Visit to a coastal town: hand-over note

The town runs public beach clean-ups and wants a tracked beach cleaning robot. An operator drives it by radio, in sight. It picks up cans, bottles and driftwood, leaves the sand on the beach and carries the litter until somebody empties it by hand. They want one machine a year.

What it must do:
- Clear a strip at least 550 mm wide and 30 mm deep, and keep anything thicker than 10 mm.
- Lift 8 kg in one pick-up and carry 7 kg of litter.
- Work at a slow walk, 0.35 to 0.5 m/s, and climb 15 degrees of loose sand fully loaded.
- Press on the sand with no more than 15 kPa on average.
- Survive running onto a buried timber at full push.
- Run for 20 minutes at full work. Their chargers are 24 V, and they cap the motors' rated power at 800 W in all.

What it must fit:
- The truck bed leaves 2.1 m by 1.1 m. The ramp takes 220 kg.
- A dead machine must be towable by hand winch.
- Rakes and sacks ride along, lashed with rope.

People and surroundings:
- Salt spray, wet sand and hosing down: electrics to IP65.
- Helpers walk behind it and on its left. Each needs an emergency stop 0.7 to 1.0 m above the ground. It must also stop when the radio link is lost.
- Children will be watching. The town wants a friendly figure with green leaves, and a flat place for its plush mascot, about 300 mm long.

Our side: we are a sheet-metal and tube welding shop. One machine a year carries no moulds or press dies. Our deburring tumbler takes pieces up to 300 mm long; anything larger is brushed by hand.

## Design

**What the sand and the timber ask**

I allow 183 kg for the machine and 15 kg for litter, so 198 × 9.81 = 1,940 N stands on the sand. On 15 degrees the slope takes 500 N. If loose sand resists with a fifth of the weight, that adds 375 N, so the tracks must push about 880 N. The other hard case is the buried timber, which meets whatever the tracks can push.

**Getting litter aboard with one motion**

A slatted conveyor would have to climb about 530 mm from the sand to the hopper. At 35 degrees that is 920 mm of belt, with chains and shafts running in wet sand all day. A front loader with a tilting bucket needs a second driven axis, and must still get the litter behind itself.

I choose an overshot scoop. Two arms turn on one cross shaft, 350 mm above the ground. They lower a comb, lift it so that sand drains, and swing it back over a cover into a hopper. The arms run from 47 degrees below level to 112 above. At the top the scoop's rear wall, set at 71 degrees to its floor, slopes 112 − 71 = 41 degrees toward the hopper. A lip at 35 degrees leads the litter in.

The comb has 4 mm tines at 12 mm pitch, so 8 mm gaps. They span 652 mm and the tracks are 644 mm over all, so the comb clears what they would roll over. It is 4 mm wear steel; the rest of the scoop is 2 mm aluminium 5052.

**Tracks and travel drives**

Each track is 150 mm wide with 593 mm between its outer ground wheels: 1,940 N / (2 × 0.593 × 0.15 m²) = 10.9 kPa. A 100 mm track would give 16 kPa and miss the limit.

The 800 W cap splits into two 350 W travel motors and one of 100 W for the lift. A 28:1 gearbox and a 2:1 chain turn each sprocket at 54 rpm. Eight teeth at 60 mm pitch make that 0.43 m/s. Each sprocket has 44 N·m rated, so both push 2 × 44 / 0.0764 m = 1,150 N against the 880 N needed.

The motors sit high at the rear, and both chains run in grease in one sealed sheet case. Each drive shaft runs in two sealed flange bearings. Rollers and idlers have sealed 6204 bearings behind greased shaft seals, which run on stainless spacers.

**Lifting, and yielding to a timber**

With 8 kg at the comb's tips and the arms level, the load asks 8 × 9.81 × 0.62 = 49 N·m. Scoop and arms add about 22, and the two counterweights give back 14, so the lift needs about 60 N·m. A planetary stage, a self-locking worm gear and a 2:1 chain give 120 N·m at 15 degrees a second.

The timber is another matter. The travel motors' peak is twice their rating, but I expect loose sand to give way at about 0.6 of the weight, again near 1,150 N. At full depth the comb's tips lie 0.40 m below the shaft, so 1,150 N makes 460 N·m. I do not size a gearbox for that. A clutch slips at 180 N·m on the shaft, and a vane then lands on a steel pin between two plates. A snag at full speed may reach 790 N·m, an estimate still to be tested. The clutch takes 180 of it and the vane 610. At the vane's 58 mm lever that is 10.5 kN, which settles three pieces:

- The vane's hub has two keys. One would bear with 610 / 0.0125 / (32 × 3) = 508 MPa, well above S355's yield.
- The 25 mm lift shaft is quenched and tempered 42CrMo4. The pin's force bends it by 10.5 kN × 54 × 336 / 390 = 490 N·m, or 320 MPa on the plain section, before torsion and the keyways.
- The frame's nose tube is 40 × 40 × 3 in S355, because it is twisted by about 0.9 kN·m between the stop plates and the right bearing.

**A frame that one machine a year can carry**

With no moulds or dies, the machine is sawn tube, laser-cut and bent sheet, and turned parts. The main frame is one weldment of mostly S235 tube, powder-coated. Sheet pieces need plain bends and open flanges. Where hands meet the edges, small pieces, up to the tumbler's 300 mm, are tumbled and large blanks are brushed flat before bending. The leaves are printed in nylon, which gives their curved shape without a mould.

Two side beams with tube rails, a sliding hoop gate and six rope pegs take the rakes and sacks.

**Batteries low, electrics high**

Two 12 V, 33 Ah batteries lie between the tracks on a tray under the frame. All motors at rating draw about 45 A. At that rate sealed lead-acid gives perhaps half its capacity, 17 Ah, so about 22 minutes.

Drivers, contactor and control board sit in a gasketed steel cabinet above the tracks, with a gland or a sealed socket for each cable. The motors and limit switches stand on the frame, so no cable crosses a moving joint.

**A head that does some work**

The figure is a hexagonal sheet head, 700 mm across its corners and 340 high, with two leaves on a stem. Two eyes and a mouth of 1.5 mm black sheet are glued to its front. It is a hood over the cabinet, holds the receiver and aerial, and offers its flat top to the mascot. Stop buttons sit on its rear and front left faces. Either one opens the contactor, which cuts both drivers and closes the brakes.

**Bought parts**

Tracks, gear motors, chains and their sprockets, bearings, seals, batteries, drivers, switchgear, receiver, wire floor and fasteners are bought.

**Building and servicing it**

1. Weld the frame; fit travel drives, wheels and chain case.
2. Slide the lift shaft in from the front, with vane, chain wheel and bearings on it.
3. Fit battery tray, cabinet, deck, cover, gate, beams and hopper.
4. Set the head on, lever the tracks on, then key the arms on and clamp the scoop to them.
5. Lower the batteries in last, through the hopper.

To change batteries, lift out the wire floor and unscrew the hatch below it. Four bolts and two plugs free the head, and with it the cabinet's lid. Jack screws tension the travel chains, and M10 screws the tracks.

**Check against the brief**

- Strip and depth: met in size, 652 mm wide and 42 mm deep at the limit switch; the comb's drag in sand is to be tested.
- Pieces over 10 mm kept: met, 8 mm gaps in the comb and 5 mm in the hopper floor.
- 8 kg lift: met, 60 N·m needed of 120.
- 7 kg carried: met by weight, not by room. The wire floor lies only 92 mm below the lip's crest, about 17 litres, so empty cans fill the hopper long before 7 kg. Will the town accept emptying it every 17 litres? A much larger hopper needs longer arms.
- Speed: met, 0.43 m/s.
- 15 degrees loaded: the push suffices on paper; grip and stability are to be tested.
- Ground pressure: met, 10.9 kPa on average.
- Buried timber: not met on paper, and to be tested. In a full-speed snag the right lift bearing sees about 9 kN, above the roughly 7.8 kN static rating of its size, so a stronger bearing must replace it, and until then it needs a look after each hard hit. If a corner strikes and one arm takes nearly all of the torque, that arm bends. Each arm, its hub and its key must be sized to take a snag alone, and the lift bearings and shaft to match. Stiffer arms give less and so raise the peak above 790 N·m: it must be estimated anew, also for the vane, its pin and the nose tube, and heavier arms ask for more counterweight.
- 20 minutes: about 22 expected with new batteries, a thin margin, to be tested. Once they hold less than nine tenths of that, they fall short and must be replaced, or larger ones fitted from the start.
- 24 V and 800 W: met as ratings; in short peaks the travel motors draw up to twice theirs.
- Truck bed: met, about 1,870 mm at the arms' longest reach and 978 mm over the counterweight studs.
- Ramp, 220 kg: my first budget was 160 kg and the pieces add up to about 183; to be weighed.
- Towing: met with the comb up, by a freewheel lever on each travel motor and two tow eyes. If the machine dies with the comb down, the self-locking lift holds it there; the scoop must then be forced up against the clutch, with about 300 N at the tips, or unclamped.
- Lashing: met, six pegs, as long as rakes and sacks stay inside the side beams and below the scoop's path, for the arms pass 10 mm outside the beams and the scoop swings over the bed.
- IP65: not met yet, and to be tested. Motors, power plugs, receiver and isolator are rated for it, and the buttons from behind as well, for the head's seams let water in. The boots on the battery poles carry no rating. The poles need a gasketed cover with a vent membrane, for which room under the hatch has to be found.
- Stops: met, at about 0.81 and 0.83 m. Stopping on radio loss is to be tested.
- Figure and mascot: met, with the head and its face, the leaves and the mascot's place: beside the stem the flat top is about 600 mm long, for a toy of about 300.

Two more trade-offs are mine. Cans start to roll off the scoop at about 71 degrees, short of the lip, so the controller runs the tip from 65 degrees through at full speed; that needs trying on sand. A third switch at the vane marks the 65 degrees, for the other two mark only the ends of the swing. Letting go of the stick stops the arms at any angle, for hands may be at the hopper. The counterweights swing past outside the tracks, only 28 mm above the ground, where a helper's foot may be; guards must keep feet out. The tracks have neither recoil spring nor scraper, so a trapped stone must be cleared by hand. The isolator's key comes out at off, and whoever clears the stone keeps it, so that no one starts the tracks on that hand.

The model that follows has neither the arms, hubs, keys, bearings and shaft for a snag on one arm, nor the cover over the battery poles, nor the guards at the counterweights. I hold back its release for all three, and for the hopper unless the town accepts its 17 litres.

design.py (build123d, millimetres) builds the pieces and their assembly, and ends with product, the parts list, where each made piece names the folder of its shop programs. Its other words: bodies: what moves as one, the first standing still; joins: how the copies of a body hold; joints: a tree, each at 0 in the pose drawn; stops: copies that meet at the end of a range; couples: gears, screws, belts and cables; rolls: how it runs on the floor; cables: drawn only; order: each copy with the way it comes from, and how far; show: about six seconds of the product at work; along: threaded on before the wire is fixed; digs: goes into the ground; carries: the load of its use; yearly: how many are made in a year; spec: the ratings, loads, sizes and flows of such a product; drives: what moves each axis; tools: tool points with their payload. Part 1 of 4:

FILE: design.py
"""Tracked beach cleaning robot: an overshot scoop with a comb, a hopper and a mascot's head on a radio-controlled crawler."""
import math
from collections import defaultdict
from contextlib import contextmanager
from functools import cache

from build123d import *


# ---------------------------------------------------------------- sizes (x forward, y left, z up)
SIDES = {-1: "right", 1: "left"}
PLATE, STOP_PLATE = 5, 6  # the frame's plates and lugs; the switch plate, jack lugs and nut bars
TUBE_WALL, TUBE_CORNER = 2, 3
EDGE_BREAK = (0.2, 0.5)  # least and most, on cut edges that a hand meets: small pieces are tumbled, large blanks brushed

# Tracks and wheels
TRACK_Y, TRACK_WIDTH, TRACK_PITCH, TRACK_LINKS = 247, 150, 60, 32
BAND, LUG = 10, 15
GUIDE_IN, GUIDE_OUT, GUIDE_HIGH = 10, 22, 18  # two rows of guide lugs
SPROCKET_X, SPROCKET_Z, SPROCKET_TEETH, SPROCKET_THICK = -388, 158, 8, 12
SPROCKET_ROOT = SPROCKET_TEETH * TRACK_PITCH / math.tau - BAND / 2
ROLLER_D, ROLLER_XS = 120, (-300, -30)
IDLER_D, IDLER_X, IDLER_TRAVEL = 180, 293, (-28, 12)  # drawn back, it lets the track over the guide lugs
ROLLER_Z, IDLER_Z = LUG + BAND + ROLLER_D / 2, LUG + BAND + IDLER_D / 2
WHEEL_WIDTH, WHEEL_GAP, WHEEL_DISC, WHEEL_HUB_D, WHEEL_SPIGOT, WHEEL_SHOULDER = 80, 50, 10, 58, 55, 41
WHEEL_WAIST, WHEEL_GROOVE, WHEEL_BORE = 38, 20, 29  # the groove lets stones by the sprocket's teeth; the bore centres the inner spacer
DISC_HOLES = {ROLLER_D: (10, 16, 43), IDLER_D: (6, 46, 58)}  # count, diameter, radius; they let sand out
BEARING_BORE, BEARING_D, BEARING_WIDTH, BEARING_RING, BEARING_SEAT = 20, 47, 14, 28.6, 17  # 6204 with rubber seals
SEAT_D, SEAT_LEAD = BEARING_D - 0.02, 1  # N7
SHAFT_SEAL_D, SHAFT_SEAL_WIDTH = 30, 7  # DIN 3760 AS, in the bearing's seat
AXLE_D, AXLE_THREAD, AXLE_THREAD_LENGTH, AXLE_HEAD, AXLE_HEAD_LENGTH, AXLE_SOCKET, AXLE_SOCKET_DEEP = 19.98, 16, 26, 28, 26, 14, 10
AXLE_CENTRE, SPACER_D, SPACER_BORE = 4, 28, 20.2
CHANNEL_INSIDE, CHANNEL_T, CHANNEL_BEND, CHANNEL_PLAY = 90, 4, 5, 0.3  # play on each side of a wheel, which its axle's nut takes up
CHANNEL_XS, CHANNEL_WEB_XS, CHANNEL_ZS = (-335, 345), (-296, 176), (62, 154)
CHANNEL_HALF = CHANNEL_INSIDE / 2 + CHANNEL_T
YOKE_HIGH, YOKE_BACK, YOKE_OUT = 44, 34, 31
TENSION_D, TENSION_LENGTH, TENSION_OUT, TENSION_LUG_X = 10, 103, 19, 170

# Main frame
RAIL, RAIL_Y, RAIL_Z, RAIL_XS = 40, 135, 251, (-670, 530)
RAIL_TOP, RAIL_IN, RAIL_OUT = RAIL_Z + RAIL / 2, RAIL_Y - RAIL / 2, RAIL_Y + RAIL / 2
NOSE_WALL, NOSE_CORNER = 3, 4.5  # a snag twists the nose tube between the stop plates and the lift bearing
AXLE_TUBE_XS, AXLE_TUBE_Z = (-220, 96), 105  # the front one leaves the tension screws their whole travel
POST_LENGTH = RAIL_Z - AXLE_TUBE_Z - RAIL
OUTRIGGER, OUTRIGGER_XS = 25, (-320, -155, 412)
OUTRIGGER_GAP = (OUTRIGGER_XS[2] - OUTRIGGER / 2 - 2, OUTRIGGER_XS[2] + OUTRIGGER / 2 + 2)  # in what steps over the front one
BED_Z = RAIL_TOP + OUTRIGGER
SILL, SILL_Y, SILL_XS, WING_SCREW_X = 30, 232, (400, 605), 583
NUT_HEAD = 1.5  # head of a rivet nut

# Shafts and chain drives
SHAFT, MOTOR_SHAFT = 25, 20
KEYS = {SHAFT: (8, 7, 4, 3.3), MOTOR_SHAFT: (6, 6, 3.5, 2.8)}  # DIN 6885: width, height, depth in shaft and in hub
DRIVE_KEY, LIFT_KEY, MOTOR_KEY, MOTOR_KEY_IN = 25, 40, 28, 17  # lengths; the last one's middle from the shaft's end
UNIT_BOLTS, UNIT_FLANGE, UNIT_HIGH, UNIT_RING, UNIT_GRUBS = 99, 14, 35.8, 33.7, (-100, 20)  # UCFL205
UNIT_HOLE, UNIT_CLEAR, UNIT_WASHER = 15, 40, 2.5  # in its plate, for M14 and for the shaft
CHAIN_PITCH, CHAIN_ROLLER, CHAIN_INSIDE, CHAIN_WIDTH, CHAIN_PLATE = 12.7, 8.51, 7.75, 14.5, 11.8  # ISO 606 08B-1
PINION_TEETH, WHEEL_TEETH, TOOTH_WIDTH, CHAIN_SCREW_AT = 15, 30, 7.2, 14
CHAIN_HUBS = {PINION_TEETH: (45, 28), WHEEL_TEETH: (80, 30)}  # diameter, length with the teeth
TRAVEL_LINKS, TRAVEL_SLOPE, TRAVEL_CHAIN_Y = 74, 126.5, 46
LIFT_LINKS, LIFT_SLOPE, LIFT_CHAIN_Y = 48, 4, 146
GUARD_T, GUARD_XS, GUARD_FLOOR_X, GUARD_YS, GUARD_LUG_XS = 1.2, (448, 618), 534, (115.8, 159.2), (470, 505)
GUARD_TOP, GUARD_FRONT_TOP, GUARD_LAP = 333, 328, 20
BAFFLE_T, BAFFLE_LAP, BAFFLE_XS, BAFFLE_YS, BAFFLE_SLOT, BAFFLE_FEET = 1.5, 20, (330, 616), (111, 164), 36, (324, 266)
LIFT_PLATE_FRONT, LIFT_PLATE_TOP = 63, 60  # from the worm gear's shaft
HUB_D, HUB_BORE, HUB_LENGTH, HUB_SPIGOT, HUB_SCREW, HUB_SCREW_AT = 45, 25.03, 32, 38, 6, 10
DRIVE_SHAFT_YS, END_BOLT_DEEP = (TRAVEL_CHAIN_Y - 6, TRACK_Y + SPROCKET_THICK / 2 - 0.5), 22
CASE_HALF, CASE_REACH, CASE_WIDE, CASE_T = 80, 20, 2 * RAIL_IN - 1, 1.2  # it reaches past the motor, for the take-up
CASE_SEAM, CASE_SCREW_OUT, CASE_SCREW_YS = 15, 98, (-95, 0, 95)
CASE_SEAL_T, CASE_SEAL_SEAT = 3, 2  # the sponge is squeezed by a third
MOTOR_D, MOTOR_END_Y, MOTOR_FLANGE, MOTOR_FLANGE_T, MOTOR_BOLTS, MOTOR_NOSE = 104, 260, 112, 12, 92, 64
MOTOR_SLIDE, NUT_BAR, JACK_OUT, JACK_LENGTH = (-2, 12), (136, 18), 8, 20  # the slide takes up 2.5% of the chain
LEVER_X, LEVER_Y, LEVER_HIGH, LEVER_LENGTH, LEVER_DIP = -18, 168, 100, 80, 11
WORM_BOX_XS, WORM_HIGH, WORM_WIDTH, WORM_BOLTS, WORM_OFFSET, WORM_SLIDE = (-84, 60), 120, 85, 60, 50, 6  # a worm gear of size 50
VANE_ANGLE, VANE_REACH, VANE_WIDTH, VANE_Y = 147.5, 68, 24, 135
VANE_KEY_TURN = 120  # from the vane's first key to its second
SWITCH_PLATE_Y, SWITCH_REACH, SWITCH_GAP, SWITCH_SLIDE, STOP_REACH, STOP_D = 125, 37, 2, 6, 62, 20
STOP_PLATE_Y, STOP_PLATE_XS, STOP_PLATE_TOP, STOP_PLATE_SLOT = 150, (-76, 30), 82, 48  # x and top from the lift shaft
STOP_LENGTH = STOP_PLATE + STOP_PLATE_Y - SWITCH_PLATE_Y + PLATE
VANE_GUARD_BOLTS, VANE_GUARD_LAP = ((-60, -60), (-60, 60)), (50, 13)

# Arms and scoop: x along the arm from its shaft, z square to it
LIFT_X, LIFT_Z, LIFT_POSE, LIFT_RANGE, TIP_FROM = 550, 350, 10.5, (-47, 112), 65  # from there the scoop tips at full speed
ARM_D, ARM_WALL, ARM_Y, ARM_XS = 28, 3, 349, (-325, 541)
ARM_HUB_D, ARM_HUB_YS, ARM_KEY_Y = 45, (286, 342), 306
ARM_SLEEVE_D, ARM_SLEEVE_BORE, ARM_SLEEVE_LENGTH = 34, ARM_D + 0.3, 40
LIFT_SHAFT_HALF, LIFT_SHAFT_EDGE = 330, 0.5
WEIGHT_XS, WEIGHT_STEP_X, WEIGHT_HIGH, WEIGHT_WIDE, WEIGHT_STEP_WIDE = (-320, -165), -212, 70, 110, 77
WEIGHT_STUD_XS, WEIGHT_TAPS, WEIGHT_TAP_DEEP = (-286, -235), 25, 16
WEIGHT_PAD, SADDLE_BACK = (90, 56), 4
STUD_D, STUD_LENGTH = 8, ARM_D + PLATE + WEIGHT_WIDE + 11
SCOOP_T, SCOOP_HALF, SCOOP_FLOOR, SCOOP_RIM = 2, ARM_Y - ARM_D / 2 - SADDLE_BACK, -50, 43
SCOOP_FLOOR_XS, SCOOP_SLOPE, SCOOP_SLOPE_LENGTH, SCOOP_WALL, SCOOP_WALL_LENGTH = (352, 410), 54, 80, 71, 52
SCOOP_INSIDE = SCOOP_HALF - 2 * SCOOP_T
SCOOP_SEAM_Y, U_BOLT_XS, U_BOLT_D = SCOOP_INSIDE - 10, (351, 448), 6
CHUTE_TOP, CHUTE_TOP_HALF, CHUTE_SHOULDER, CHUTE_WING, CHUTE_WING_HIGH, CHUTE_BOLT_YS = 190, 204, 42, 40, 80, (-260, -100, 100, 260)
COMB_T, COMB_BEND, COMB_XS, COMB_RISE, COMB_LENGTH, COMB_TIE = 4, 12, (385, 450), 37, 197, (89, 103)
COMB_TIP_TIE = (160, 168)  # shares a snag among the tines
TINE, TINE_PITCH, TINES = 4, 12, 55

# Bed, gate and cover
BEAM_WIDE, BEAM_HIGH, BEAM_Y, BEAM_XS, BEAM_SCREW_XS, BEAM_PEG_XS = 30, 50, 310, (-338, 507), (285, 333, 381), (-178, 389)
BEAM_Z = BED_Z + NUT_HEAD + BEAM_HIGH / 2
HOOP_D, HOOP_BEND, HOOP_XS, HOOP_Z = 25, 55, (-130, 440), 472
GATE_X, GATE_Z, GATE_BAR, GATE_PEG_Y = 637, 460, 25, 90
GATE_SLIDE = 224  # greased, and as long as the sills take, so that the gate doesn't rack
GATE_PEG_D, GATE_PEG_LENGTH, GATE_PEG_IN, GATE_PEG_HEAD = 10, 36, 4, (14, 6)
GATE_BAR_Z = RAIL_TOP - TUBE_WALL - GATE_BAR / 2
COVER_XS, COVER_HALF, COVER_TOP, COVER_T = (283, 622), 243, 447, 1.2
COVER_NOTCH_XS, COVER_NOTCH_Z, COVER_FRONT_Z = (430, 572), 368, 318
COVER_LUGS, COVER_LUG_HOLE = ((OUTRIGGER_XS[2], BED_Z), (592, RAIL_TOP)), 43
DECK_XS, DECK_HALF, DECK_T = (-138, 290), 170, 2
HATCH_XS, HATCH_HALF, HATCH_LAP, HATCH_BOLT_Y = (-102, 122), 104, (18, 14), 90  # the opening over the batteries

# Hopper: x from its middle
HOPPER_X, HOPPER_LENGTH, HOPPER_FOOT_Z, HOPPER_TOP_Z, HOPPER_T, HOPPER_FLARE, HOPPER_HEM = 58, 364, 350, 545, 2, 45, 22
HOPPER_KNEE_Y = 167  # the flaps pass just over the rails
HOPPER_POST_X, HOPPER_POST_D, HOPPER_POST_WALL, HOPPER_WALL_XS, HOPPER_WALL_ZS = 140, 14, 3, (-150, 176), (362, 520)
MESH_Z, MESH_HALF, MESH_LENGTH, MESH_PITCH, MESH_WIRE, MESH_BAYS, MESH_FRAME = 420, 223, HOPPER_WALL_XS[1] - HOPPER_WALL_XS[0] - 6, 6, 1, 6, (3, 8)
CARRIER_Y, CARRIER, LEDGE_Y, LEDGE_LENGTH = 14 * MESH_PITCH, 4, 208, 280
BRACKET_LEGS, BRACKET_WIDE, BRACKET_UPS, BRACKET_FLAP_XS, BRACKET_WALL_HOLES = (75, 40), 18, (32, 168), (110, 136), (14, 31)
LIP_Z, LIP_RISE, LIP_LENGTH, LIP_HALVES, LIP_SCREW_YS = 444, 35, 118, (232, 250, 286), (-210, -70, 70, 210)  # steeper than sand lies
LIP_TAB, LIP_BRIM, LIP_BRIM_FALL = 22, 26, 75
PROP_Y, PROP_WIDE, PROP_ALONG, PROP_FOOT = 215, 24, (92, 114), 22  # under the lip

# Batteries and cabinet
BATTERY, BATTERY_PLAY, PAD_T, PAD_SEAT = (130, 195, 165), 1, 6, 4  # the foam pads are squeezed by a third
BATTERY_X, TRAY_Z, TRAY_T, STRAP_Y, STRAP_WIDE, STRAP_REACH = sum(AXLE_TUBE_XS) / 2, AXLE_TUBE_Z - RAIL / 2 - NUT_HEAD - 3, 3, 38, 100, 40
CABINET_XS, CABINET_HALF, CABINET_HIGH, CABINET_T, CABINET_BOLT_Y = (-337, -140), 240, 196, 1.5, 190
CABINET_X, CABINET_DEEP = sum(CABINET_XS) / 2, CABINET_XS[1] - CABINET_XS[0]
RIM_T, RIM_IN, RIM_OUT, LID_T, LID_SCREW_OUT = 4, 8, 12, 1.5, 7  # the lid's screws stand outside wall and gasket
GASKET_T, GASKET_SEAT, GASKET_OUT = 3, 2, 1.5  # the foam is squeezed by a third
LID_SCREWS = [(x * (CABINET_DEEP / 2 + LID_SCREW_OUT), y * (CABINET_HALF + LID_SCREW_OUT) / 2) for x in (-1, 0, 1) for y in range(-2, 3) if x or abs(y) == 2]
STANDOFF, GEAR_T, GEAR_SIZE = 16, 3, (155, 434)
GEAR_Z = CABINET_T + STANDOFF
GEAR_SCREWS = [(x, y) for x in (-64, 64) for y in (-102, 102)]
GLAND_X = -40
FLOOR_GLANDS = {"right limit": (-76, 12), "left limit": (-54, 12), "tip": (-32, 12), "lift": (-8, 16), "plus": (30, 16), "minus": (68, 16)}  # y, thread
WALL_GLANDS, HEAD_LEADS = {"right motor": (-188, 16), "left motor": (188, 16)}, {"Receiver": -100, "Stop": 100}
WALL_GLAND_Z, FUSE_AT, ISOLATOR_AT, CHARGER_AT = 160, (42, 120), (-42, 115), (-42, 166)
FUSE_BOX, FUSE_WELL, FUSE_SCREWS, FUSE_HIGH, FUSE_DEEP, FUSE_LATCH = (78, 100), (56, 64), (60, 84), 14, 28, (18, 3, 3)
GEAR = {"Travel driver": (-38, -160, 43), "Lift driver": (42, -160, 33), "Contactor": (-40, 150, 36)}  # x, y, half the span of its screws
BOARD_X, BOARD_SIZE, BOARD_T, BOARD_HOLES, BOARD_LIFT = 32, (76, 120), 1.6, (66, 110), 10
SOCKETS = {"supply": (22, 46), "stop": (10, 46), "coil": (-12, 46), "tip": (-26, 32), "left limit": (-26, 14), "right limit": (-26, -4), "receiver": (-26, -26), "travel": (-12, -47), "lift": (16, -47)}  # on the board

# Head: from the middle of its floor
HEAD_X, HEAD_Z, HEAD_NOD, HEAD_SIDE, HEAD_HIGH, HEAD_T = -298, 542, 3, 350, 340, 1.5
HEAD_FLAT = HEAD_SIDE * math.cos(math.pi / 6)
HEAD_RIVET_ALONG, HEAD_RIVET_IN, HEAD_FLANGE, HEAD_FLOOR_T = 125, 17, 25, 2.5
RECEIVER_AT, RECEIVER_SCREWS, AERIAL_STUD = (-85, 62), (70, 40), 12
STAND_X, STAND_Y, STAND_PAD, STAND_BOLTS = -470, 220, (112, 44), 88
STAND_Z = RAIL_TOP + RAIL + 2 * PLATE
STRUT_D, STRUTS = 22, {"Rear strut": (-14, 15), "Front strut": (14, 25)}  # foot from the pad's middle, lean
STAND_RAIL, STAND_RAIL_XS, STAND_RAIL_BOLTS = 25, (-150, 135), (-30, 115)
HEAD_GLAND_X = -160
STOP_FACES, STOP_AT, START_AT = (3, 5), (80, 270), (0, 270)  # on the rear and the front left face
EYE_D, EYE_AT, MOUTH_AT = 56, (70, 215), (0, 135)  # on the front face
STEM_D, STEM_WALL, STEM_LENGTH, SOCKET_D, SOCKET_HIGH, SOCKET_SCREWS = 22, 2.5, 190, 60, 26, 23
FORK_D, STALK_D = 40, 14
LEAF_ROWS = [(30, 12, 0), (56, 72, 6), (98, 122, 19), (155, 140, 25), (222, 124, 20), (296, 70, 7), (366, 3, 0)]  # along, half width, droop of the edges
FLAT_RIB, ARCHED_RIB = (0, 3, 7, 10, 10, 6, 0), (0, 4, 10, 14, 8, -16, -54)  # height of the midrib in each row
LEAVES = {"Flat leaf": (-64, -3, 9), "Arched leaf": (67, -6, -1)}  # turn, dip, roll


# ---------------------------------------------------------------- helpers
UP, DOWN, FORE, AFT = Vector(0, 0, 1), Vector(0, 0, -1), Vector(1, 0, 0), Vector(-1, 0, 0)
ACROSS = Vector(0, 1, 0)
ON_BASE = (Align.CENTER, Align.CENTER, Align.MIN)
FROM_EDGE = (Align.CENTER, Align.MIN)


def sin(angle):
    return math.sin(math.radians(angle))


def cos(angle):
    return math.cos(math.radians(angle))


def tan(angle):
    return math.tan(math.radians(angle))


def slope(angle):
    """The direction that rises from +x by this angle."""
    return Vector(cos(angle), 0, sin(angle))


def at(point, z=UP, x=None):
    """A place whose own z, and x, point these ways."""
    return Location(Plane(origin=point, x_dir=x, z_dir=z))


def upright(x, y, z, angle=0):
    """A plate that stands in the side view, with its back at y and its thickness toward -y."""
    return at((x, y, z), -ACROSS, slope(angle))


def behind(place, grip):
    """Where the nut sits for a screw at this place."""
    return place * Pos(0, 0, -grip) * Rot(180, 0, 0)


def pierce(places, d, depth):
    """Holes from each place inward."""
    with Locations(*places):
        with Locations((0, 0, 0.5)):
            Cylinder(d / 2, depth + 1, align=(Align.CENTER, Align.CENTER, Align.MAX), mode=Mode.SUBTRACT)


def hinge_line(plane, a, b, angle, t, r):
    a, b = plane.from_local_coords(a), plane.from_local_coords(b)
    edge = Plane(origin=(a + b) / 2, x_dir=(a - b).normalized(), z_dir=plane.z_dir)
    return edge, t + r if angle > 0 else -r, (a - b).length


def bent(plane, a, b, angle, t, r=None):
    """The plane of a flange bent up from the edge a-b of a sheet that lies to its left: x along the bend from its middle, y away from it."""
    edge, high, _ = hinge_line(plane, a, b, angle, t, r or t)
    return Plane(edge.location * Pos(0, 0, high) * Rot(angle, 0, 0) * Pos(0, 0, -high))


def fold(plane, a, b, angle, t, r=None):
    """Adds that bend, and gives the flange's plane."""
    edge, high, length = hinge_line(plane, a, b, angle, t, r or t)
    section = Face(Wire.make_polygon([edge.from_local_coords((x * length / 2, 0, z)) for x, z in ((-1, 0), (1, 0), (1, t), (-1, t))]))
    add(Solid.revolve(section, abs(angle), Axis(edge.origin + edge.z_dir * high, edge.x_dir * math.copysign(1, angle))))
    return bent(plane, a, b, angle, t, r)


def flange(plane, a, b, angle, t, length, r=None):
    """Adds a bend and a plain flange of this flat length, and gives its plane."""
    side = fold(plane, a, b, angle, t, r)
    with Locations(side):
        Box(math.dist(a, b), length, t, align=(Align.CENTER, Align.MIN, Align.MIN))
    return side


def far_edge(width, length):
    """The free edge of a flange, to bend again."""
    return (width / 2, length), (-width / 2, length)


def box_tube(wide, high, length, wall=TUBE_WALL, corner=TUBE_CORNER):
    """A length of rectangular tube along x."""
    with BuildSketch(Plane.YZ) as section:
        RectangleRounded(wide, high, corner)
        Rectangle(wide - 2 * wall, high - 2 * wall, mode=Mode.SUBTRACT)
        fillet(section.faces()[0].inner_wires()[0].vertices(), corner - wall)
    extrude(section.sketch, amount=length / 2, both=True)


def screw_way(places, high, d, head):
    """Through a tube: the screw's hole in the wall at each place, and one for its head in the wall behind."""
    pierce(places, d, TUBE_WALL)
    pierce([behind(place, high) for place in places], head, TUBE_WALL)


def turned(*outline, about=Axis.Z):
    """A body of revolution through these (radius, length along the axis)."""
    with BuildSketch(Plane(about.location * Plane.XZ.location)) as section:
        Polygon(*outline, align=None)
    revolve(section.sketch, axis=about)


def sleeve(outside, bore, length, edge=0.5, about=Axis.Z):
    r, b = outside / 2, bore / 2
    turned((b + edge, 0), (r - edge, 0), (r, edge), (r, length - edge), (r - edge, length), (b + edge, length), (b, length - edge), (b, edge), about=about)


def hub_keyway(shaft):
    """The keyway of a hub about z, toward +x."""
    Box(shaft / 2 + KEYS[shaft][3], KEYS[shaft][0], 200, align=(Align.MIN, Align.CENTER, Align.CENTER), mode=Mode.SUBTRACT)


def shaft_keyways(shaft, length, middles, turn=0):
    """Closed keyways in a shaft along z, turned this far from its +x side."""
    wide, _, deep, _ = KEYS[shaft]
    with BuildSketch(Plane.YZ.rotated((0, 0, turn)).offset(shaft / 2 - deep)) as slots:
        with Locations(*[(0, z) for z in middles]):
            SlotOverall(length, wide, rotation=90)
    extrude(slots.sketch, amount=deep, mode=Mode.SUBTRACT)


def middle(pair):
    return (pair[0] + pair[1]) / 2


def span(pair):
    return pair[1] - pair[0]


def pitch_radius(teeth):
    return CHAIN_PITCH / 2 / math.sin(math.pi / teeth)


def chain_centres(links):
    """The distance between pinion and wheel that a chain of so many links gives."""
    centres = links * CHAIN_PITCH / 3
    for _ in range(20):
        a = math.asin((pitch_radius(PINION_TEETH) - pitch_radius(WHEEL_TEETH)) / centres)
        centres = (links - PINION_TEETH * (0.5 + a / math.pi) - WHEEL_TEETH * (0.5 - a / math.pi)) * CHAIN_PITCH / 2 / math.cos(a)
    return centres


def chain_pins(links, phase):
    """The pins of a chain round a pinion at the origin and a wheel on +x; one lies on the wheel at this angle."""
    r1, r2, centres = pitch_radius(PINION_TEETH), pitch_radius(WHEEL_TEETH), chain_centres(links)
    a = math.degrees(math.asin((r1 - r2) / centres))
    run, wrap = centres * cos(a) / CHAIN_PITCH, WHEEL_TEETH * (0.5 - a / 180)
    first, pins = (run + (90 - a - phase) * WHEEL_TEETH / 360) % 1, []
    for s in (first + k for k in range(links)):
        if s < run:
            pins.append(Vector(r1 * sin(a), r1 * cos(a)) + Vector(cos(a), -sin(a)) * s * CHAIN_PITCH)
        elif s < run + wrap:
            pins.append(Vector(centres, 0) + Vector(0, r2).rotate(Axis.Z, -a - (s - run) * 360 / WHEEL_TEETH))
        elif s < 2 * run + wrap:
            pins.append(Vector(centres + r2 * sin(a), -r2 * cos(a)) - Vector(cos(a), sin(a)) * (s - run - wrap) * CHAIN_PITCH)
        else:
            pins.append(Vector(0, -r1).rotate(Axis.Z, a - (s - 2 * run - wrap) * 360 / PINION_TEETH))
    return pins


def pinion_phase(links, phase):
    pin = min(chain_pins(links, phase), key=lambda p: p.X)
    return math.degrees(math.atan2(pin.Y, pin.X))


def track_line(out):
    """The loop round sprocket, rear roller and idler, this far outside their treads; it starts on top of the sprocket."""
    wheels = [(Vector(SPROCKET_X, SPROCKET_Z), SPROCKET_ROOT + out), (Vector(ROLLER_XS[0], ROLLER_Z), ROLLER_D / 2 + out), (Vector(IDLER_X, IDLER_Z), IDLER_D / 2 + out)]
    pairs = list(zip(wheels, wheels[1:] + wheels[:1]))
    leaves = [math.degrees(math.atan2((q - p).Y, (q - p).X) - math.acos((r - s) / (q - p).length)) for (p, r), (q, s) in pairs]
    edges = []
    for k, ((p, r), (q, s)) in enumerate(pairs):
        start, turn = leaves[k - 1], (leaves[k] - leaves[k - 1]) % 360
        rim = [Vector(cos(start + turn * f), sin(start + turn * f)) for f in (0, 0.5, 1)]
        edges += [Edge.make_three_point_arc(*(p + v * r for v in rim)), Edge.make_line(p + rim[2] * r, q + rim[2] * s)]
    return Wire(edges)


def track_links(first):
    """A place for each link on the cord line, y pointing inward."""
    line = track_line(BAND / 2)
    spots = [(line.position_at((k + first) / TRACK_LINKS), line.tangent_at((k + first) / TRACK_LINKS)) for k in range(TRACK_LINKS)]
    return [Location(p, math.degrees(math.atan2(t.Y, t.X))) for p, t in spots]


# ---------------------------------------------------------------- places that several pieces share
TRAVEL_CENTRES, LIFT_CENTRES = chain_centres(TRAVEL_LINKS), chain_centres(LIFT_LINKS)
DRIVE = Vector(SPROCKET_X, 0, SPROCKET_Z)
MOTOR = DRIVE + slope(TRAVEL_SLOPE) * TRAVEL_CENTRES
WORM = Vector(LIFT_X, 0, LIFT_Z) - slope(-LIFT_SLOPE) * LIFT_CENTRES
ARM = Location((LIFT_X, 0, LIFT_Z), (0, -LIFT_POSE, 0))
HEAD = Location((HEAD_X, 0, HEAD_Z), (0, HEAD_NOD, 0))
CABINET = Pos(CABINET_X, 0, BED_Z)
DRIVE_KEYS = [y - DRIVE_SHAFT_YS[0] for y in (TRAVEL_CHAIN_Y + 11, TRACK_Y - 11)]
LIFT_KEYS = [-ARM_KEY_Y, -VANE_Y - HUB_LENGTH / 2, LIFT_CHAIN_Y - 11, ARM_KEY_Y]
CASE_LENGTH, CASE_INSIDE = TRAVEL_CENTRES + CASE_REACH, CASE_HALF + CASE_SEAL_SEAT
CASE_CORNERS = [Vector(CASE_LENGTH * (cos(a) > 0), 0) + Vector(cos(a), sin(a)) * CASE_HALF / cos(22.5) for a in (22.5 + 45 * k for k in range(8))]
CASE_SCREWS = {s: [at(Vector(s * CASE_LENGTH / 2, y, CASE_INSIDE + CASE_T) + slope(67.5) * s * CASE_SCREW_OUT + slope(-22.5) * CASE_T, slope(-22.5)) for y in CASE_SCREW_YS] for s in SIDES}
HATCH_BOLTS = [Pos(x + a * HATCH_LAP[0] / 2, s * HATCH_BOLT_Y, RAIL_TOP + NUT_HEAD + 2 * DECK_T) for a, x in zip(SIDES, HATCH_XS) for s in SIDES]
VANE_ENDS = [VANE_ANGLE + lift for lift in LIFT_RANGE]
SWITCH_ANGLES = [end + way * 18 for end, way in zip(VANE_ENDS, (-1, 1))]  # set in their slots to trip 1 degree before the stops
SWITCH_ANGLES.append(VANE_ANGLE + TIP_FROM + 19)  # the vane's leading edge trips it where the tip begins
STOP_ANGLES = [end + way * math.degrees(math.asin((VANE_WIDTH + STOP_D) / 2 / STOP_REACH)) for end, way in zip(VANE_ENDS, (-1, 1))]

TROUGH_FLOOR = Plane.XY.offset(SCOOP_FLOOR)
TROUGH_HEEL = (SCOOP_FLOOR_XS[0], SCOOP_INSIDE), (SCOOP_FLOOR_XS[0], -SCOOP_INSIDE)
TROUGH_SLOPE = bent(TROUGH_FLOOR, *TROUGH_HEEL, SCOOP_SLOPE, SCOOP_T)
TROUGH_WALL = bent(TROUGH_SLOPE, *far_edge(2 * SCOOP_INSIDE, SCOOP_SLOPE_LENGTH), SCOOP_WALL - SCOOP_SLOPE, SCOOP_T)
COMB_FLOOR = TROUGH_FLOOR.offset(SCOOP_T)
COMB_KNEE = (COMB_XS[1], -SCOOP_INSIDE), (COMB_XS[1], SCOOP_INSIDE)
COMB_SLOPE = bent(COMB_FLOOR, *COMB_KNEE, COMB_RISE, COMB_T, COMB_BEND)
TROUGH_RIVETS = [TROUGH_SLOPE.location * Pos(s * SCOOP_SEAM_Y, up) * Rot(180, 0, 0) * Pos(0, 0, SCOOP_T) for s in SIDES for up in (18, 62)]
CHUTE_SCREWS = [face.location * Pos(y, up, 2 * SCOOP_T) for face, up in ((TROUGH_WALL, 33), (TROUGH_SLOPE, 50)) for y in CHUTE_BOLT_YS]
COMB_SCREWS = [COMB_FLOOR.location * Pos(COMB_XS[0] + 12, k * 90, COMB_T) for k in range(-3, 4)]
COMB_SIDE_SCREWS = [COMB_SLOPE.location * Pos(s * SCOOP_SEAM_Y, up, COMB_T) for s in SIDES for up in (29, 89)]
U_BOLT_LEGS = [(x, z * (ARM_D + U_BOLT_D) / 2) for x in U_BOLT_XS for z in (-1, 1)]

FLAP_KNEE = (HOPPER_LENGTH / 2, HOPPER_KNEE_Y), (-HOPPER_LENGTH / 2, HOPPER_KNEE_Y)
FLAP = bent(Plane.XY, *FLAP_KNEE, HOPPER_FLARE, HOPPER_T)
FLAP_INSIDE = FLAP.offset(HOPPER_T)
HOPPER = Pos(HOPPER_X, 0, HOPPER_FOOT_Z)


def flap_y(z):
    """Half the hopper's inner width at this height above the floor."""
    return FLAP_INSIDE.origin.Y + (z - HOPPER_FOOT_Z - FLAP_INSIDE.origin.Z) / tan(HOPPER_FLARE)


LEDGE_FLOOR = Plane.XY.offset(MESH_Z - MESH_FRAME[1] - HOPPER_FOOT_Z - HOPPER_T)
LEDGE_KNEE_Y = flap_y(MESH_Z - MESH_FRAME[1] - HOPPER_T) - 2 * HOPPER_T * tan(HOPPER_FLARE / 2)
LEDGE_KNEE = (LEDGE_LENGTH / 2, LEDGE_KNEE_Y), (-LEDGE_LENGTH / 2, LEDGE_KNEE_Y)
LEDGE_RIVETS = [bent(LEDGE_FLOOR, *LEDGE_KNEE, HOPPER_FLARE, HOPPER_T).location * Pos(x, 14, HOPPER_T) for x in (-100, 0, 100)]
FLAP_TURNS = {s: Rot(0, 0, 90 - 90 * s) for s in SIDES}
FLAP_RIVETS = [FLAP_INSIDE.location * Pos(a * x, up, HOPPER_T) for a in SIDES for x in BRACKET_FLAP_XS for up in BRACKET_UPS]
BRACKETS = {(s, x): [FLAP_TURNS[s] * FLAP_INSIDE.location * Pos(s * x, up) * Rot(0, 0, 180 * (s * x > 0)) for up in BRACKET_UPS] for s in SIDES for x in HOPPER_WALL_XS}
BRACKET_WALL_RIVETS = [at((HOPPER_T, 0, along), FORE) for along in BRACKET_WALL_HOLES]
LIP_ROOT = Plane(origin=(HOPPER_WALL_XS[1] + HOPPER_T, 0, LIP_Z - HOPPER_FOOT_Z - 3), x_dir=ACROSS, z_dir=FORE)
LIP_RAMP = bent(LIP_ROOT, *far_edge(2 * LIP_HALVES[0], 0), 90 - LIP_RISE, HOPPER_T)
LIP_SCREWS = [behind(LIP_ROOT.location * Pos(y, 9 - LIP_TAB), HOPPER_T) for y in LIP_SCREW_YS]
PROP_SCREW = behind(LIP_RAMP.location * Pos(0, middle(PROP_ALONG) + 2), 0)
PROPS = [Pos(0, s * PROP_Y) for s in SIDES]

HEAD_FACES = [Plane(origin=(HEAD_FLAT * cos(a), HEAD_FLAT * sin(a), 0), x_dir=(-sin(a), cos(a), 0), z_dir=(cos(a), sin(a), 0)) for a in range(0, -360, -60)]


def head_rivets(z):
    return [face.location * Pos(s * HEAD_RIVET_ALONG, z) for face in HEAD_FACES for s in SIDES]


RECEIVER = HEAD_FACES[2].location * Pos(*RECEIVER_AT)
RECEIVER_SCREW_PLACES = [RECEIVER * Pos(x * RECEIVER_SCREWS[0] / 2, y * RECEIVER_SCREWS[1] / 2) for x in SIDES for y in SIDES]
STOP_BUTTONS, START_BUTTON = [HEAD_FACES[k].location * Pos(*STOP_AT) for k in STOP_FACES], HEAD_FACES[STOP_FACES[0]].location * Pos(*START_AT)
FORK = Pos(0, 0, HEAD_HIGH + 4 + STEM_LENGTH)
LEAF_PLACES = {name: Pos(0, 0, FORK_D / 2 - 4) * Rot(0, 0, turn) * Rot(0, dip, 0) * Rot(-roll, 0, 0) for name, (turn, dip, roll) in LEAVES.items()}


def strut_length(name):
    """From the stand's foot up to the underside of its rail."""
    foot, lean = STRUTS[name]
    under = Plane(HEAD * Pos(0, 0, -STAND_RAIL))
    return (under.origin - Vector(STAND_X + foot, 0, STAND_Z)).dot(under.z_dir) / cos(lean - HEAD_NOD)


# ---------------------------------------------------------------- main frame: one weldment
def make_long_rail():
    with BuildPart() as rail:
        box_tube(RAIL, RAIL, span(RAIL_XS))
        pierce([Pos(HOPPER_X + s * HOPPER_POST_X - middle(RAIL_XS), 0, RAIL / 2) for s in SIDES], 9, TUBE_WALL)  # M6 rivet nuts
    return rail.part


def make_tail_tube():
    with BuildPart() as tube:
        box_tube(RAIL, RAIL, 2 * RAIL_IN)
    return tube.part


def make_nose_tube():
    with BuildPart() as tube:
        box_tube(RAIL, RAIL, 2 * (SILL_Y - SILL / 2 - PLATE), NOSE_WALL, NOSE_CORNER)
    return tube.part


def make_axle_tube():
    with BuildPart() as tube:
        box_tube(RAIL, RAIL, 2 * (TRACK_Y - CHANNEL_HALF))
        pierce([Pos(s * STRAP_Y, 0, RAIL / 2) for s in SIDES], 9, RAIL)  # M6 rivet nuts, above and below
    return tube.part


def make_post():
    with BuildPart() as post:
        box_tube(RAIL, RAIL, POST_LENGTH)
    return post.part


def make_stand_foot():
    with BuildPart() as foot:
        box_tube(RAIL, RAIL, STAND_Y + STAND_PAD[1] / 2 + 3 - RAIL_IN)
    return foot.part


def make_outrigger():
    with BuildPart() as tube:
        box_tube(OUTRIGGER, OUTRIGGER, 2 * BEAM_Y + BEAM_WIDE)
        screw_way([Pos(s * BEAM_Y, 0, OUTRIGGER / 2) for s in SIDES], OUTRIGGER, 9, 14)
        screw_way([Pos(s * CABINET_BOLT_Y, 0, OUTRIGGER / 2) for s in SIDES], OUTRIGGER, 6.6, 11)
    return tube.part


def make_sill():
    with BuildPart() as sill:
        box_tube(SILL, SILL, span(SILL_XS))
        pierce([at((WING_SCREW_X - middle(SILL_XS), 0, -SILL / 2), DOWN)], 9, TUBE_WALL)
    return sill.part


def make_track_frame():
    """A channel, open below, with its web on z = 0."""
    half, top = CHANNEL_INSIDE / 2 - CHANNEL_BEND, CHANNEL_ZS[1] - CHANNEL_T - CHANNEL_BEND
    with BuildPart() as frame:
        with Locations((middle(CHANNEL_WEB_XS), 0)):
            Box(span(CHANNEL_WEB_XS), 2 * half, CHANNEL_T, align=ON_BASE)
        for s in SIDES:
            ends = [(x, s * half) for x in CHANNEL_WEB_XS][::-s]
            leg = fold(Plane.XY, *ends, -90, CHANNEL_T, CHANNEL_BEND)
            with BuildSketch(leg) as outline:
                with Locations((s * (middle(CHANNEL_XS) - middle(CHANNEL_WEB_XS)), 0)):
                    Rectangle(span(CHANNEL_XS), top - CHANNEL_ZS[0], align=FROM_EDGE)
                fillet(outline.vertices(), 10)
                with Locations(*[(s * (x - middle(CHANNEL_WEB_XS)), top - ROLLER_Z) for x in ROLLER_XS]):
                    Circle(10.15, mode=Mode.SUBTRACT)
                with Locations((s * (IDLER_X + middle(IDLER_TRAVEL) - middle(CHANNEL_WEB_XS)), top - IDLER_Z)):
                    SlotCenterToCenter(span(IDLER_TRAVEL), 20.3, mode=Mode.SUBTRACT)
            extrude(amount=CHANNEL_T)
    return frame.part


def make_tension_lug():
    with BuildPart() as lug:
        with BuildSketch() as outline:
            Rectangle(30, YOKE_OUT, align=FROM_EDGE)
            fillet(outline.vertices().group_by(Axis.Y)[-1], 6)
            with Locations((0, TENSION_OUT)):
                Circle(5.5, mode=Mode.SUBTRACT)
        extrude(amount=PLATE)
    return lug.part


def make_drive_plate():
    """Carries the inner bearing at the origin and the travel motor on +x, and is the wall of the chain case."""
    with BuildPart() as plate:
        with BuildSketch():
            Polygon(*CASE_CORNERS, align=None)
            Circle(UNIT_CLEAR / 2, mode=Mode.SUBTRACT)
            with PolarLocations(UNIT_BOLTS / 2, 2, start_angle=-TRAVEL_SLOPE):
                Circle(UNIT_HOLE / 2, mode=Mode.SUBTRACT)
            with Locations((TRAVEL_CENTRES + middle(MOTOR_SLIDE), 0)):
                SlotCenterToCenter(span(MOTOR_SLIDE), MOTOR_NOSE + 0.5, mode=Mode.SUBTRACT)
                with GridLocations(MOTOR_BOLTS, MOTOR_BOLTS, 2, 2):
                    SlotCenterToCenter(span(MOTOR_SLIDE), 9, mode=Mode.SUBTRACT)
        extrude(amount=PLATE)
    return plate.part


def make_jack_lug():
    """Its screw pushes the travel motor along the slots, to tension the chain."""
    with BuildPart() as lug:
        with BuildSketch() as outline:
            Rectangle(26, JACK_OUT + 10, align=FROM_EDGE)
            fillet(outline.vertices().group_by(Axis.Y)[-1], 5)
        extrude(amount=STOP_PLATE)
        pierce([Pos(0, JACK_OUT, STOP_PLATE)], 8, STOP_PLATE)  # M8
    return lug.part


def make_bearing_plate():
    """For a UCFL205; its foot lies on -y, and the shaft comes in through the slot."""
    with BuildPart() as plate:
        with BuildSketch() as outline:
            Polygon((-40, -119), (40, -119), (40, 40), (18, 68), (-18, 68), (-40, 40), align=None)
            fillet(outline.vertices(), 5)
            SlotCenterPoint((40, 0), (0, 0), UNIT_CLEAR, mode=Mode.SUBTRACT)
            with GridLocations(0, UNIT_BOLTS, 1, 2):
                Circle(UNIT_HOLE / 2, mode=Mode.SUBTRACT)
        extrude(amount=PLATE)
    return plate.part


def make_lift_plate():
    """Carries the worm gear at the origin, and steps over the front outrigger."""
    (rear, front), step_z, foot = (x - WORM.X for x in OUTRIGGER_GAP), BED_Z + 2 - WORM.Z, RAIL_Z - RAIL / 2 + 6 - WORM.Z
    with BuildPart() as plate:
        with BuildSketch() as outline:
            Polygon((-95, foot), (rear, foot), (rear, step_z), (front, step_z), (front, foot), (LIFT_PLATE_FRONT, foot), (LIFT_PLATE_FRONT, LIFT_PLATE_TOP), (-52, LIFT_PLATE_TOP), (-95, step_z), align=None)
            fillet(outline.vertices(), 3)
            SlotCenterToCenter(WORM_SLIDE, 34, mode=Mode.SUBTRACT)
            with GridLocations(WORM_BOLTS, WORM_BOLTS, 2, 2):
                SlotCenterToCenter(WORM_SLIDE, 9, mode=Mode.SUBTRACT)
        extrude(amount=PLATE)
    return plate.part


def vane_wall(slot):
    """Adds the outline of a plate beside the vane, with holes for the stop pins and a slot through which the lift shaft comes in."""
    with Locations((STOP_PLATE_XS[0], RAIL_TOP - LIFT_Z)):
        Rectangle(span(STOP_PLATE_XS), STOP_PLATE_TOP + LIFT_Z - RAIL_TOP, align=(Align.MIN, Align.MIN))
    SlotCenterPoint((40, 0), (0, 0), slot, mode=Mode.SUBTRACT)
    with Locations(*[Rot(0, 0, a) * Pos(STOP_REACH, 0) for a in STOP_ANGLES]):
        Circle(STOP_D / 2 + 0.15, mode=Mode.SUBTRACT)


def make_switch_plate():
    """Carries the two limit switches, the tip's switch and the inner ends of the stop pins."""
    with BuildPart() as plate:
        with BuildSketch():
            vane_wall(34)
            with Locations(*[Rot(0, 0, a) * Pos(SWITCH_REACH, 0) for a in SWITCH_ANGLES]):
                SlotCenterToCenter(SWITCH_SLIDE, 12.5, rotation=90, mode=Mode.SUBTRACT)
        extrude(amount=STOP_PLATE)
    return plate.part


def make_stop_plate():
    """Carries the outer ends of the stop pins, which so stand in double shear."""
    with BuildPart() as plate:
        with BuildSketch():
            vane_wall(STOP_PLATE_SLOT)
        extrude(amount=PLATE)
        pierce([Pos(*spot, PLATE) for spot in VANE_GUARD_BOLTS], 6, PLATE)  # M6
    return plate.part


def make_stop_pin():
    with BuildPart() as pin:
        Cylinder(STOP_D / 2, STOP_LENGTH, align=ON_BASE)
    return pin.part


def make_cover_lug():
    with BuildPart() as lug:
        with BuildSketch() as outline:
            Rectangle(18, COVER_LUG_HOLE + 10, align=FROM_EDGE)
            fillet(outline.vertices().group_by(Axis.Y)[-1], 5)
        extrude(amount=PLATE)
        pierce([Pos(0, COVER_LUG_HOLE, PLATE)], 6, PLATE)  # M6
    return lug.part


def make_tow_eye():
    with BuildPart() as eye:
        with BuildSketch():
            RectangleRounded(74, 62, 5)
            with Locations((12, -19)):
                Circle(6, mode=Mode.SUBTRACT)
        extrude(amount=PLATE)
    return eye.part


def make_stand_pad():
    with BuildPart() as pad:
        with BuildSketch():
            RectangleRounded(*STAND_PAD, 6)
            with GridLocations(STAND_BOLTS, 0, 2, 1):
                Circle(4.5, mode=Mode.SUBTRACT)
        extrude(amount=PLATE)
    return pad.part


# ---------------------------------------------------------------- running gear
def make_wheel_hub():
    """Of a roller or an idler: each end has a spigot for a disc, and a seat for a 6204 and its shaft seal"""
    r, spigot, seat, end = WHEEL_HUB_D / 2, WHEEL_SPIGOT / 2, SEAT_D / 2, WHEEL_WIDTH / 2
    outside = [(WHEEL_WAIST / 2, WHEEL_GROOVE / 2), (r, WHEEL_GROOVE / 2), (r, WHEEL_GAP / 2), (spigot, WHEEL_GAP / 2), (spigot, end - 0.5), (spigot - 0.5, end)]
    inside = [(seat + SEAT_LEAD / 2, end), (seat, end - SEAT_LEAD), (seat, BEARING_SEAT), (WHEEL_SHOULDER / 2, BEARING_SEAT), (WHEEL_SHOULDER / 2, BEARING_SEAT - 1),
              (WHEEL_BORE / 2 + 1, BEARING_SEAT - 1), (WHEEL_BORE / 2, BEARING_SEAT - 2)]
    with BuildPart() as hub:
        turned(*outside, *inside, *[(x, -z) for x, z in reversed(outside + inside)])
    return hub.part


def wheel_disc(diameter):
    """Two of them on a hub straddle the track's guide lugs."""
    count, hole, radius = DISC_HOLES[diameter]
    with BuildPart() as disc:
        with BuildSketch():
            Circle(diameter / 2)
            Circle(WHEEL_SPIGOT / 2 + 0.15, mode=Mode.SUBTRACT)
            with PolarLocations(radius, count):
                Circle(hole / 2, mode=Mode.SUBTRACT)
        extrude(amount=WHEEL_DISC)
    return disc.part


def make_roller_disc():
    return wheel_disc(ROLLER_D)


def make_idler_disc():
    return wheel_disc(IDLER_D)


def threaded_end(z, way):
    """The outline of an axle's M16 end, from the shoulder at z outward to its centre hole."""
    r, t, end = AXLE_D / 2, AXLE_THREAD / 2, z + way * AXLE_THREAD_LENGTH
    return [(r, z - way * 0.5), (r - 0.5, z), (t, z), (t, end - way * 1.5), (t - 1.5, end), (AXLE_CENTRE * tan(30), end), (0, end - way * AXLE_CENTRE)]


def make_roller_axle():
    top = CHANNEL_HALF + AXLE_HEAD_LENGTH
    with BuildPart() as axle:
        turned((0, top), (AXLE_HEAD / 2 - 1.5, top), (AXLE_HEAD / 2, top - 1.5), (AXLE_HEAD / 2, CHANNEL_HALF), (AXLE_D / 2, CHANNEL_HALF), *threaded_end(1 - CHANNEL_HALF, -1))
        pierce([Pos(0, 0, top)], AXLE_SOCKET + 0.25, AXLE_SOCKET_DEEP + 3)
        hexagon(AXLE_SOCKET, -AXLE_SOCKET_DEEP, top, Mode.SUBTRACT)
    return axle.part


def make_idler_axle():
    shoulder = CHANNEL_HALF + CHANNEL_T - 1
    with BuildPart() as axle:
        turned(*reversed(threaded_end(shoulder, 1)), *threaded_end(-shoulder, -1))
    return axle.part


def make_inner_spacer():
    with BuildPart() as spacer:
        sleeve(SPACER_D, SPACER_BORE, 2 * BEARING_SEAT)
    return spacer.part


def make_outer_spacer():
    """The shaft seal runs on it, and keeps it in the wheel while that is fitted"""
    with BuildPart() as spacer:
        sleeve(SHAFT_SEAL_D, SPACER_BORE, CHANNEL_INSIDE / 2 - CHANNEL_PLAY - BEARING_SEAT - BEARING_WIDTH, (SHAFT_SEAL_D - SPACER_D) / 2)
    return spacer.part


def make_tension_yoke():
    with BuildPart() as yoke:
        with BuildSketch() as outline:
            with Locations((-YOKE_BACK, 0)):
                Rectangle(YOKE_BACK + YOKE_HIGH / 2, YOKE_HIGH, align=(Align.MIN, Align.CENTER))
            fillet(outline.vertices().group_by(Axis.X)[-1], 4)
            Circle(10.15, mode=Mode.SUBTRACT)
        extrude(amount=CHANNEL_T)
        flange(Plane.XY, (-YOKE_BACK, YOKE_HIGH / 2), (-YOKE_BACK, -YOKE_HIGH / 2), 90, CHANNEL_T, YOKE_OUT - CHANNEL_T - CHANNEL_BEND, CHANNEL_BEND)
    return yoke.part


def make_tension_screw():
    with BuildPart() as screw:
        Cylinder(TENSION_D / 2, TENSION_LENGTH, align=ON_BASE)
    return screw.part


def make_track_sprocket():
    with BuildPart() as sprocket:
        with BuildSketch():
            Circle(SPROCKET_ROOT)
            with PolarLocations(SPROCKET_ROOT, SPROCKET_TEETH):
                Polygon((-3, -12), (9, -5.5), (9, 5.5), (-3, 12), align=None)
            with PolarLocations(47, SPROCKET_TEETH, start_angle=180 / SPROCKET_TEETH):
                Circle(10, mode=Mode.SUBTRACT)  # lets sand out
            Circle(HUB_SPIGOT / 2 + 0.15, mode=Mode.SUBTRACT)
        extrude(amount=SPROCKET_THICK)
    return sprocket.part


def make_hub():
    """Keyed, with a spigot from z = 0 for a sprocket or the vane"""
    r, s, b = HUB_D / 2, HUB_SPIGOT / 2, HUB_BORE / 2
    with BuildPart() as hub:
        turned((b + 0.5, 0), (s - 0.5, 0), (s, 0.5), (s, SPROCKET_THICK), (r, SPROCKET_THICK), (r, HUB_LENGTH - 0.5), (r - 0.5, HUB_LENGTH), (b + 0.5, HUB_LENGTH), (b, HUB_LENGTH - 0.5), (b, 0.5))
        hub_keyway(SHAFT)
        pierce([at((r, 0, HUB_LENGTH - HUB_SCREW_AT), FORE)], HUB_SCREW, r - b)
    return hub.part


def make_drive_shaft():
    r, length = SHAFT / 2, span(DRIVE_SHAFT_YS)  # ground bar, h7
    with BuildPart() as shaft:
        turned((0, 0), (r - 1, 0), (r, 1), (r, length - 1), (r - 1, length), (0, length))
        shaft_keyways(SHAFT, DRIVE_KEY, DRIVE_KEYS)
        pierce([Pos(0, 0, length)], 8, END_BOLT_DEEP)  # M8 for the end bolt
    return shaft.part


def make_drive_spacer():
    with BuildPart() as spacer:
        sleeve(32, SHAFT + 0.2, TRACK_Y + SPROCKET_THICK / 2 - HUB_LENGTH - RAIL_OUT - PLATE - UNIT_HIGH)
    return spacer.part

def make_chain_case():
    """Half the wall round both travel chains: one long side, lying on z = 0, and one end. Screws through its two seams draw it onto the drive plates' edges"""
    t, y, facet = CASE_T, CASE_WIDE / 2, 2 * (CASE_INSIDE - CASE_T) * tan(22.5)
    x, seam_bend = (CASE_LENGTH + facet) / 2, t * (2 * tan(67.5 / 2) - tan(22.5))
    with BuildPart() as case:
        with Locations((seam_bend / 2, 0)):
            Box(2 * x - seam_bend, CASE_WIDE, t, align=ON_BASE)
        flange(Plane.XY, (seam_bend - x, y), (seam_bend - x, -y), -67.5, t, CASE_SEAM)
        side, edge = Plane.XY, ((x, -y), (x, y))
        for length in (facet, facet, facet - seam_bend):
            side, edge = flange(side, *edge, 45, t, length), far_edge(CASE_WIDE, length)
        flange(side, *edge, -67.5, t, CASE_SEAM)
        pierce(CASE_SCREWS[1], 5.5, t)
        pierce(CASE_SCREWS[-1], 6.4, t)  # M5 clinch nuts
    return case.part


def make_nut_bar():
    """Inside the chain case: takes two of a travel motor's bolts, and covers their slots"""
    with BuildPart() as bar:
        with BuildSketch():
            SlotOverall(*NUT_BAR)
        extrude(amount=STOP_PLATE)
        pierce([Pos(s * MOTOR_BOLTS / 2, 0, STOP_PLATE) for s in SIDES], 8, STOP_PLATE)  # M8
    return bar.part


# ---------------------------------------------------------------- lift, arms and scoop
def make_lift_shaft():
    with BuildPart() as shaft:
        Cylinder(SHAFT / 2, 2 * LIFT_SHAFT_HALF)  # ground bar, h7, quenched and tempered as sold
        chamfer(shaft.edges().filter_by(GeomType.CIRCLE), LIFT_SHAFT_EDGE)
        shaft_keyways(SHAFT, LIFT_KEY, LIFT_KEYS)
        shaft_keyways(SHAFT, LIFT_KEY, [LIFT_KEYS[1]], VANE_KEY_TURN)
    return shaft.part


def make_vane_hub():
    """A hub with a second keyway: two keys carry a snag's torque to the vane"""
    with BuildPart() as hub:
        add(make_hub())
        with Locations(Rot(0, 0, -VANE_KEY_TURN)):
            hub_keyway(SHAFT)
    return hub.part


def make_vane():
    """Trips the limit switches. When the comb snags, the worm gear's clutch slips until the vane lies on its stop pin, which takes the tracks' push"""
    with BuildPart() as vane:
        with BuildSketch() as outline:
            Circle(HUB_D / 2 + 4)
            Rectangle(VANE_REACH, VANE_WIDTH, align=(Align.MIN, Align.CENTER))
            fillet(outline.vertices().filter_by_position(Axis.X, 1, VANE_REACH), 4)
            Circle(HUB_SPIGOT / 2 + 0.15, mode=Mode.SUBTRACT)
        extrude(amount=SPROCKET_THICK)
    return vane.part


def make_vane_guard():
    """Drops over both plates beside the vane and closes their slots, so that no finger reaches the stop pins; its cheek lies on z = 0"""
    t, (rear, front), top, foot = GUARD_T, STOP_PLATE_XS, STOP_PLATE_TOP, RAIL_TOP + 1 - LIFT_Z
    deep, (lap_high, lap) = STOP_LENGTH - t, VANE_GUARD_LAP
    with BuildPart() as guard:
        with BuildSketch():
            Polygon((rear, foot), (front, foot), (front, top), (rear, top), align=None)
            SlotCenterPoint((0, foot), (0, 0), STOP_PLATE_SLOT, mode=Mode.SUBTRACT)
            with Locations(*VANE_GUARD_BOLTS):
                Circle(3.5, mode=Mode.SUBTRACT)
        extrude(amount=t)
        flange(Plane.XY, (front, top), (rear, top), -90, t, deep)
        flange(Plane.XY, (rear, top), (rear, foot), -90, t, deep)
        wall = flange(Plane.XY, (front, foot), (front, top), -90, t, deep)
        flange(wall, *[(middle((foot, top)) + x, y) for x, y in far_edge(lap_high, deep)], -90, t, lap)
    return guard.part


def make_chain_guard():
    """Closes the lift chain in from below and in front; its floor lies on z = 0"""
    t, floor = GUARD_T, (GUARD_FLOOR_X, GUARD_XS[1] - 2 * GUARD_T)
    half, high = span(GUARD_YS) / 2 - 2 * t, {-1: GUARD_TOP - RAIL_TOP - 2 * t, 1: GUARD_LAP}
    with BuildPart() as guard:
        with Locations((middle(floor), 0)):
            Box(span(floor), 2 * half, t, align=ON_BASE)
        flange(Plane.XY, (floor[1], -half), (floor[1], half), 90, t, GUARD_FRONT_TOP - RAIL_TOP - 2 * t)
        for s in SIDES:
            with BuildSketch(fold(Plane.XY, *[(x, s * half) for x in floor][::-s], 90, t)) as wall:
                with Locations((s * (middle(GUARD_XS) - middle(floor)), 0)):
                    Rectangle(span(GUARD_XS), high[s], align=FROM_EDGE)
                fillet(wall.vertices().group_by(Axis.Y)[-1], 5)
            extrude(amount=t)
        pierce([at((x, -span(GUARD_YS) / 2, COVER_LUG_HOLE), -ACROSS) for x in GUARD_LUG_XS], 7, t)
    return guard.part


def make_guard_cheek():
    """The guard's outer wall, from its front end at the origin back to the outrigger"""
    with BuildPart() as cheek:
        with BuildSketch():
            RectangleRounded(GUARD_XS[1] - OUTRIGGER_GAP[1], GUARD_TOP - RAIL_TOP - 2 * GUARD_T, 4, align=(Align.MAX, Align.MIN))
        extrude(amount=GUARD_T)
    return cheek.part


def make_arm():
    with BuildPart() as arm:
        with BuildSketch(Plane.YZ.offset(ARM_XS[0])):
            Circle(ARM_D / 2)
            Circle(ARM_D / 2 - ARM_WALL, mode=Mode.SUBTRACT)
        extrude(amount=span(ARM_XS))
        pierce([at((x, ARM_D / 2, 0), ACROSS) for x in WEIGHT_STUD_XS], STUD_D + 0.1, ARM_D)
    return arm.part


def make_arm_hub():
    """Keyed, and coped at its outer end for the arm's sleeve."""
    with BuildPart() as hub:
        sleeve(ARM_HUB_D, HUB_BORE, span(ARM_HUB_YS))
        hub_keyway(SHAFT)
        pierce([at((ARM_HUB_D / 2, 0, ARM_KEY_Y - ARM_HUB_YS[0]), FORE)], HUB_SCREW, (ARM_HUB_D - SHAFT) / 2)
        with Locations((0, 0, ARM_Y - ARM_HUB_YS[0])):
            Cylinder(ARM_SLEEVE_D / 2, 2 * ARM_HUB_D, rotation=(0, 90, 0), mode=Mode.SUBTRACT)
    return hub.part


def make_arm_sleeve():
    """Spreads the hub's moment along the arm."""
    with BuildPart() as pipe:
        sleeve(ARM_SLEEVE_D, ARM_SLEEVE_BORE, ARM_SLEEVE_LENGTH)
    return pipe.part


def make_weight_stud():
    with BuildPart() as stud:
        Cylinder(STUD_D / 2, STUD_LENGTH, align=ON_BASE)
    return stud.part


def make_weight_pad():
    """Gives the counterweight a flat seat on the round arm"""
    with BuildPart() as pad:
        with BuildSketch():
            RectangleRounded(*WEIGHT_PAD, 5)
            with GridLocations(span(WEIGHT_STUD_XS), 0, 2, 1):
                Circle(4.5, mode=Mode.SUBTRACT)
        extrude(amount=PLATE)
    return pad.part


def make_counterweight():
    """Its face on the pad lies on z = 0."""
    with BuildPart() as weight:
        with Locations((middle(WEIGHT_XS), 0)):
            Box(span(WEIGHT_XS), WEIGHT_HIGH, WEIGHT_WIDE, align=ON_BASE)
        with Locations((WEIGHT_STEP_X, 0, WEIGHT_STEP_WIDE)):
            Box(span(WEIGHT_XS), WEIGHT_HIGH, WEIGHT_WIDE, align=(Align.MIN, Align.CENTER, Align.MIN), mode=Mode.SUBTRACT)
        pierce([Pos(x, 0, WEIGHT_WIDE) for x in WEIGHT_STUD_XS], 9, WEIGHT_WIDE)
        pierce([Pos(WEIGHT_STUD_XS[1] + x * WEIGHT_TAPS / 2, y * WEIGHT_TAPS / 2, WEIGHT_WIDE) for x in SIDES for y in SIDES], 8, WEIGHT_TAP_DEEP)  # M8, for trim plates
    return weight.part


def make_scoop_trough():
    with BuildPart() as trough:
        with Locations((middle(SCOOP_FLOOR_XS), 0, SCOOP_FLOOR)):
            Box(span(SCOOP_FLOOR_XS), 2 * SCOOP_INSIDE, SCOOP_T, align=ON_BASE)
        flange(TROUGH_FLOOR, *TROUGH_HEEL, SCOOP_SLOPE, SCOOP_T, SCOOP_SLOPE_LENGTH)
        flange(TROUGH_SLOPE, *far_edge(2 * SCOOP_INSIDE, SCOOP_SLOPE_LENGTH), SCOOP_WALL - SCOOP_SLOPE, SCOOP_T, SCOOP_WALL_LENGTH)
        pierce(TROUGH_RIVETS, 4.2, 2 * SCOOP_T)
        pierce(CHUTE_SCREWS, 5.5, 2 * SCOOP_T)
        pierce(COMB_SCREWS, 6.6, COMB_T + SCOOP_T)
    return trough.part
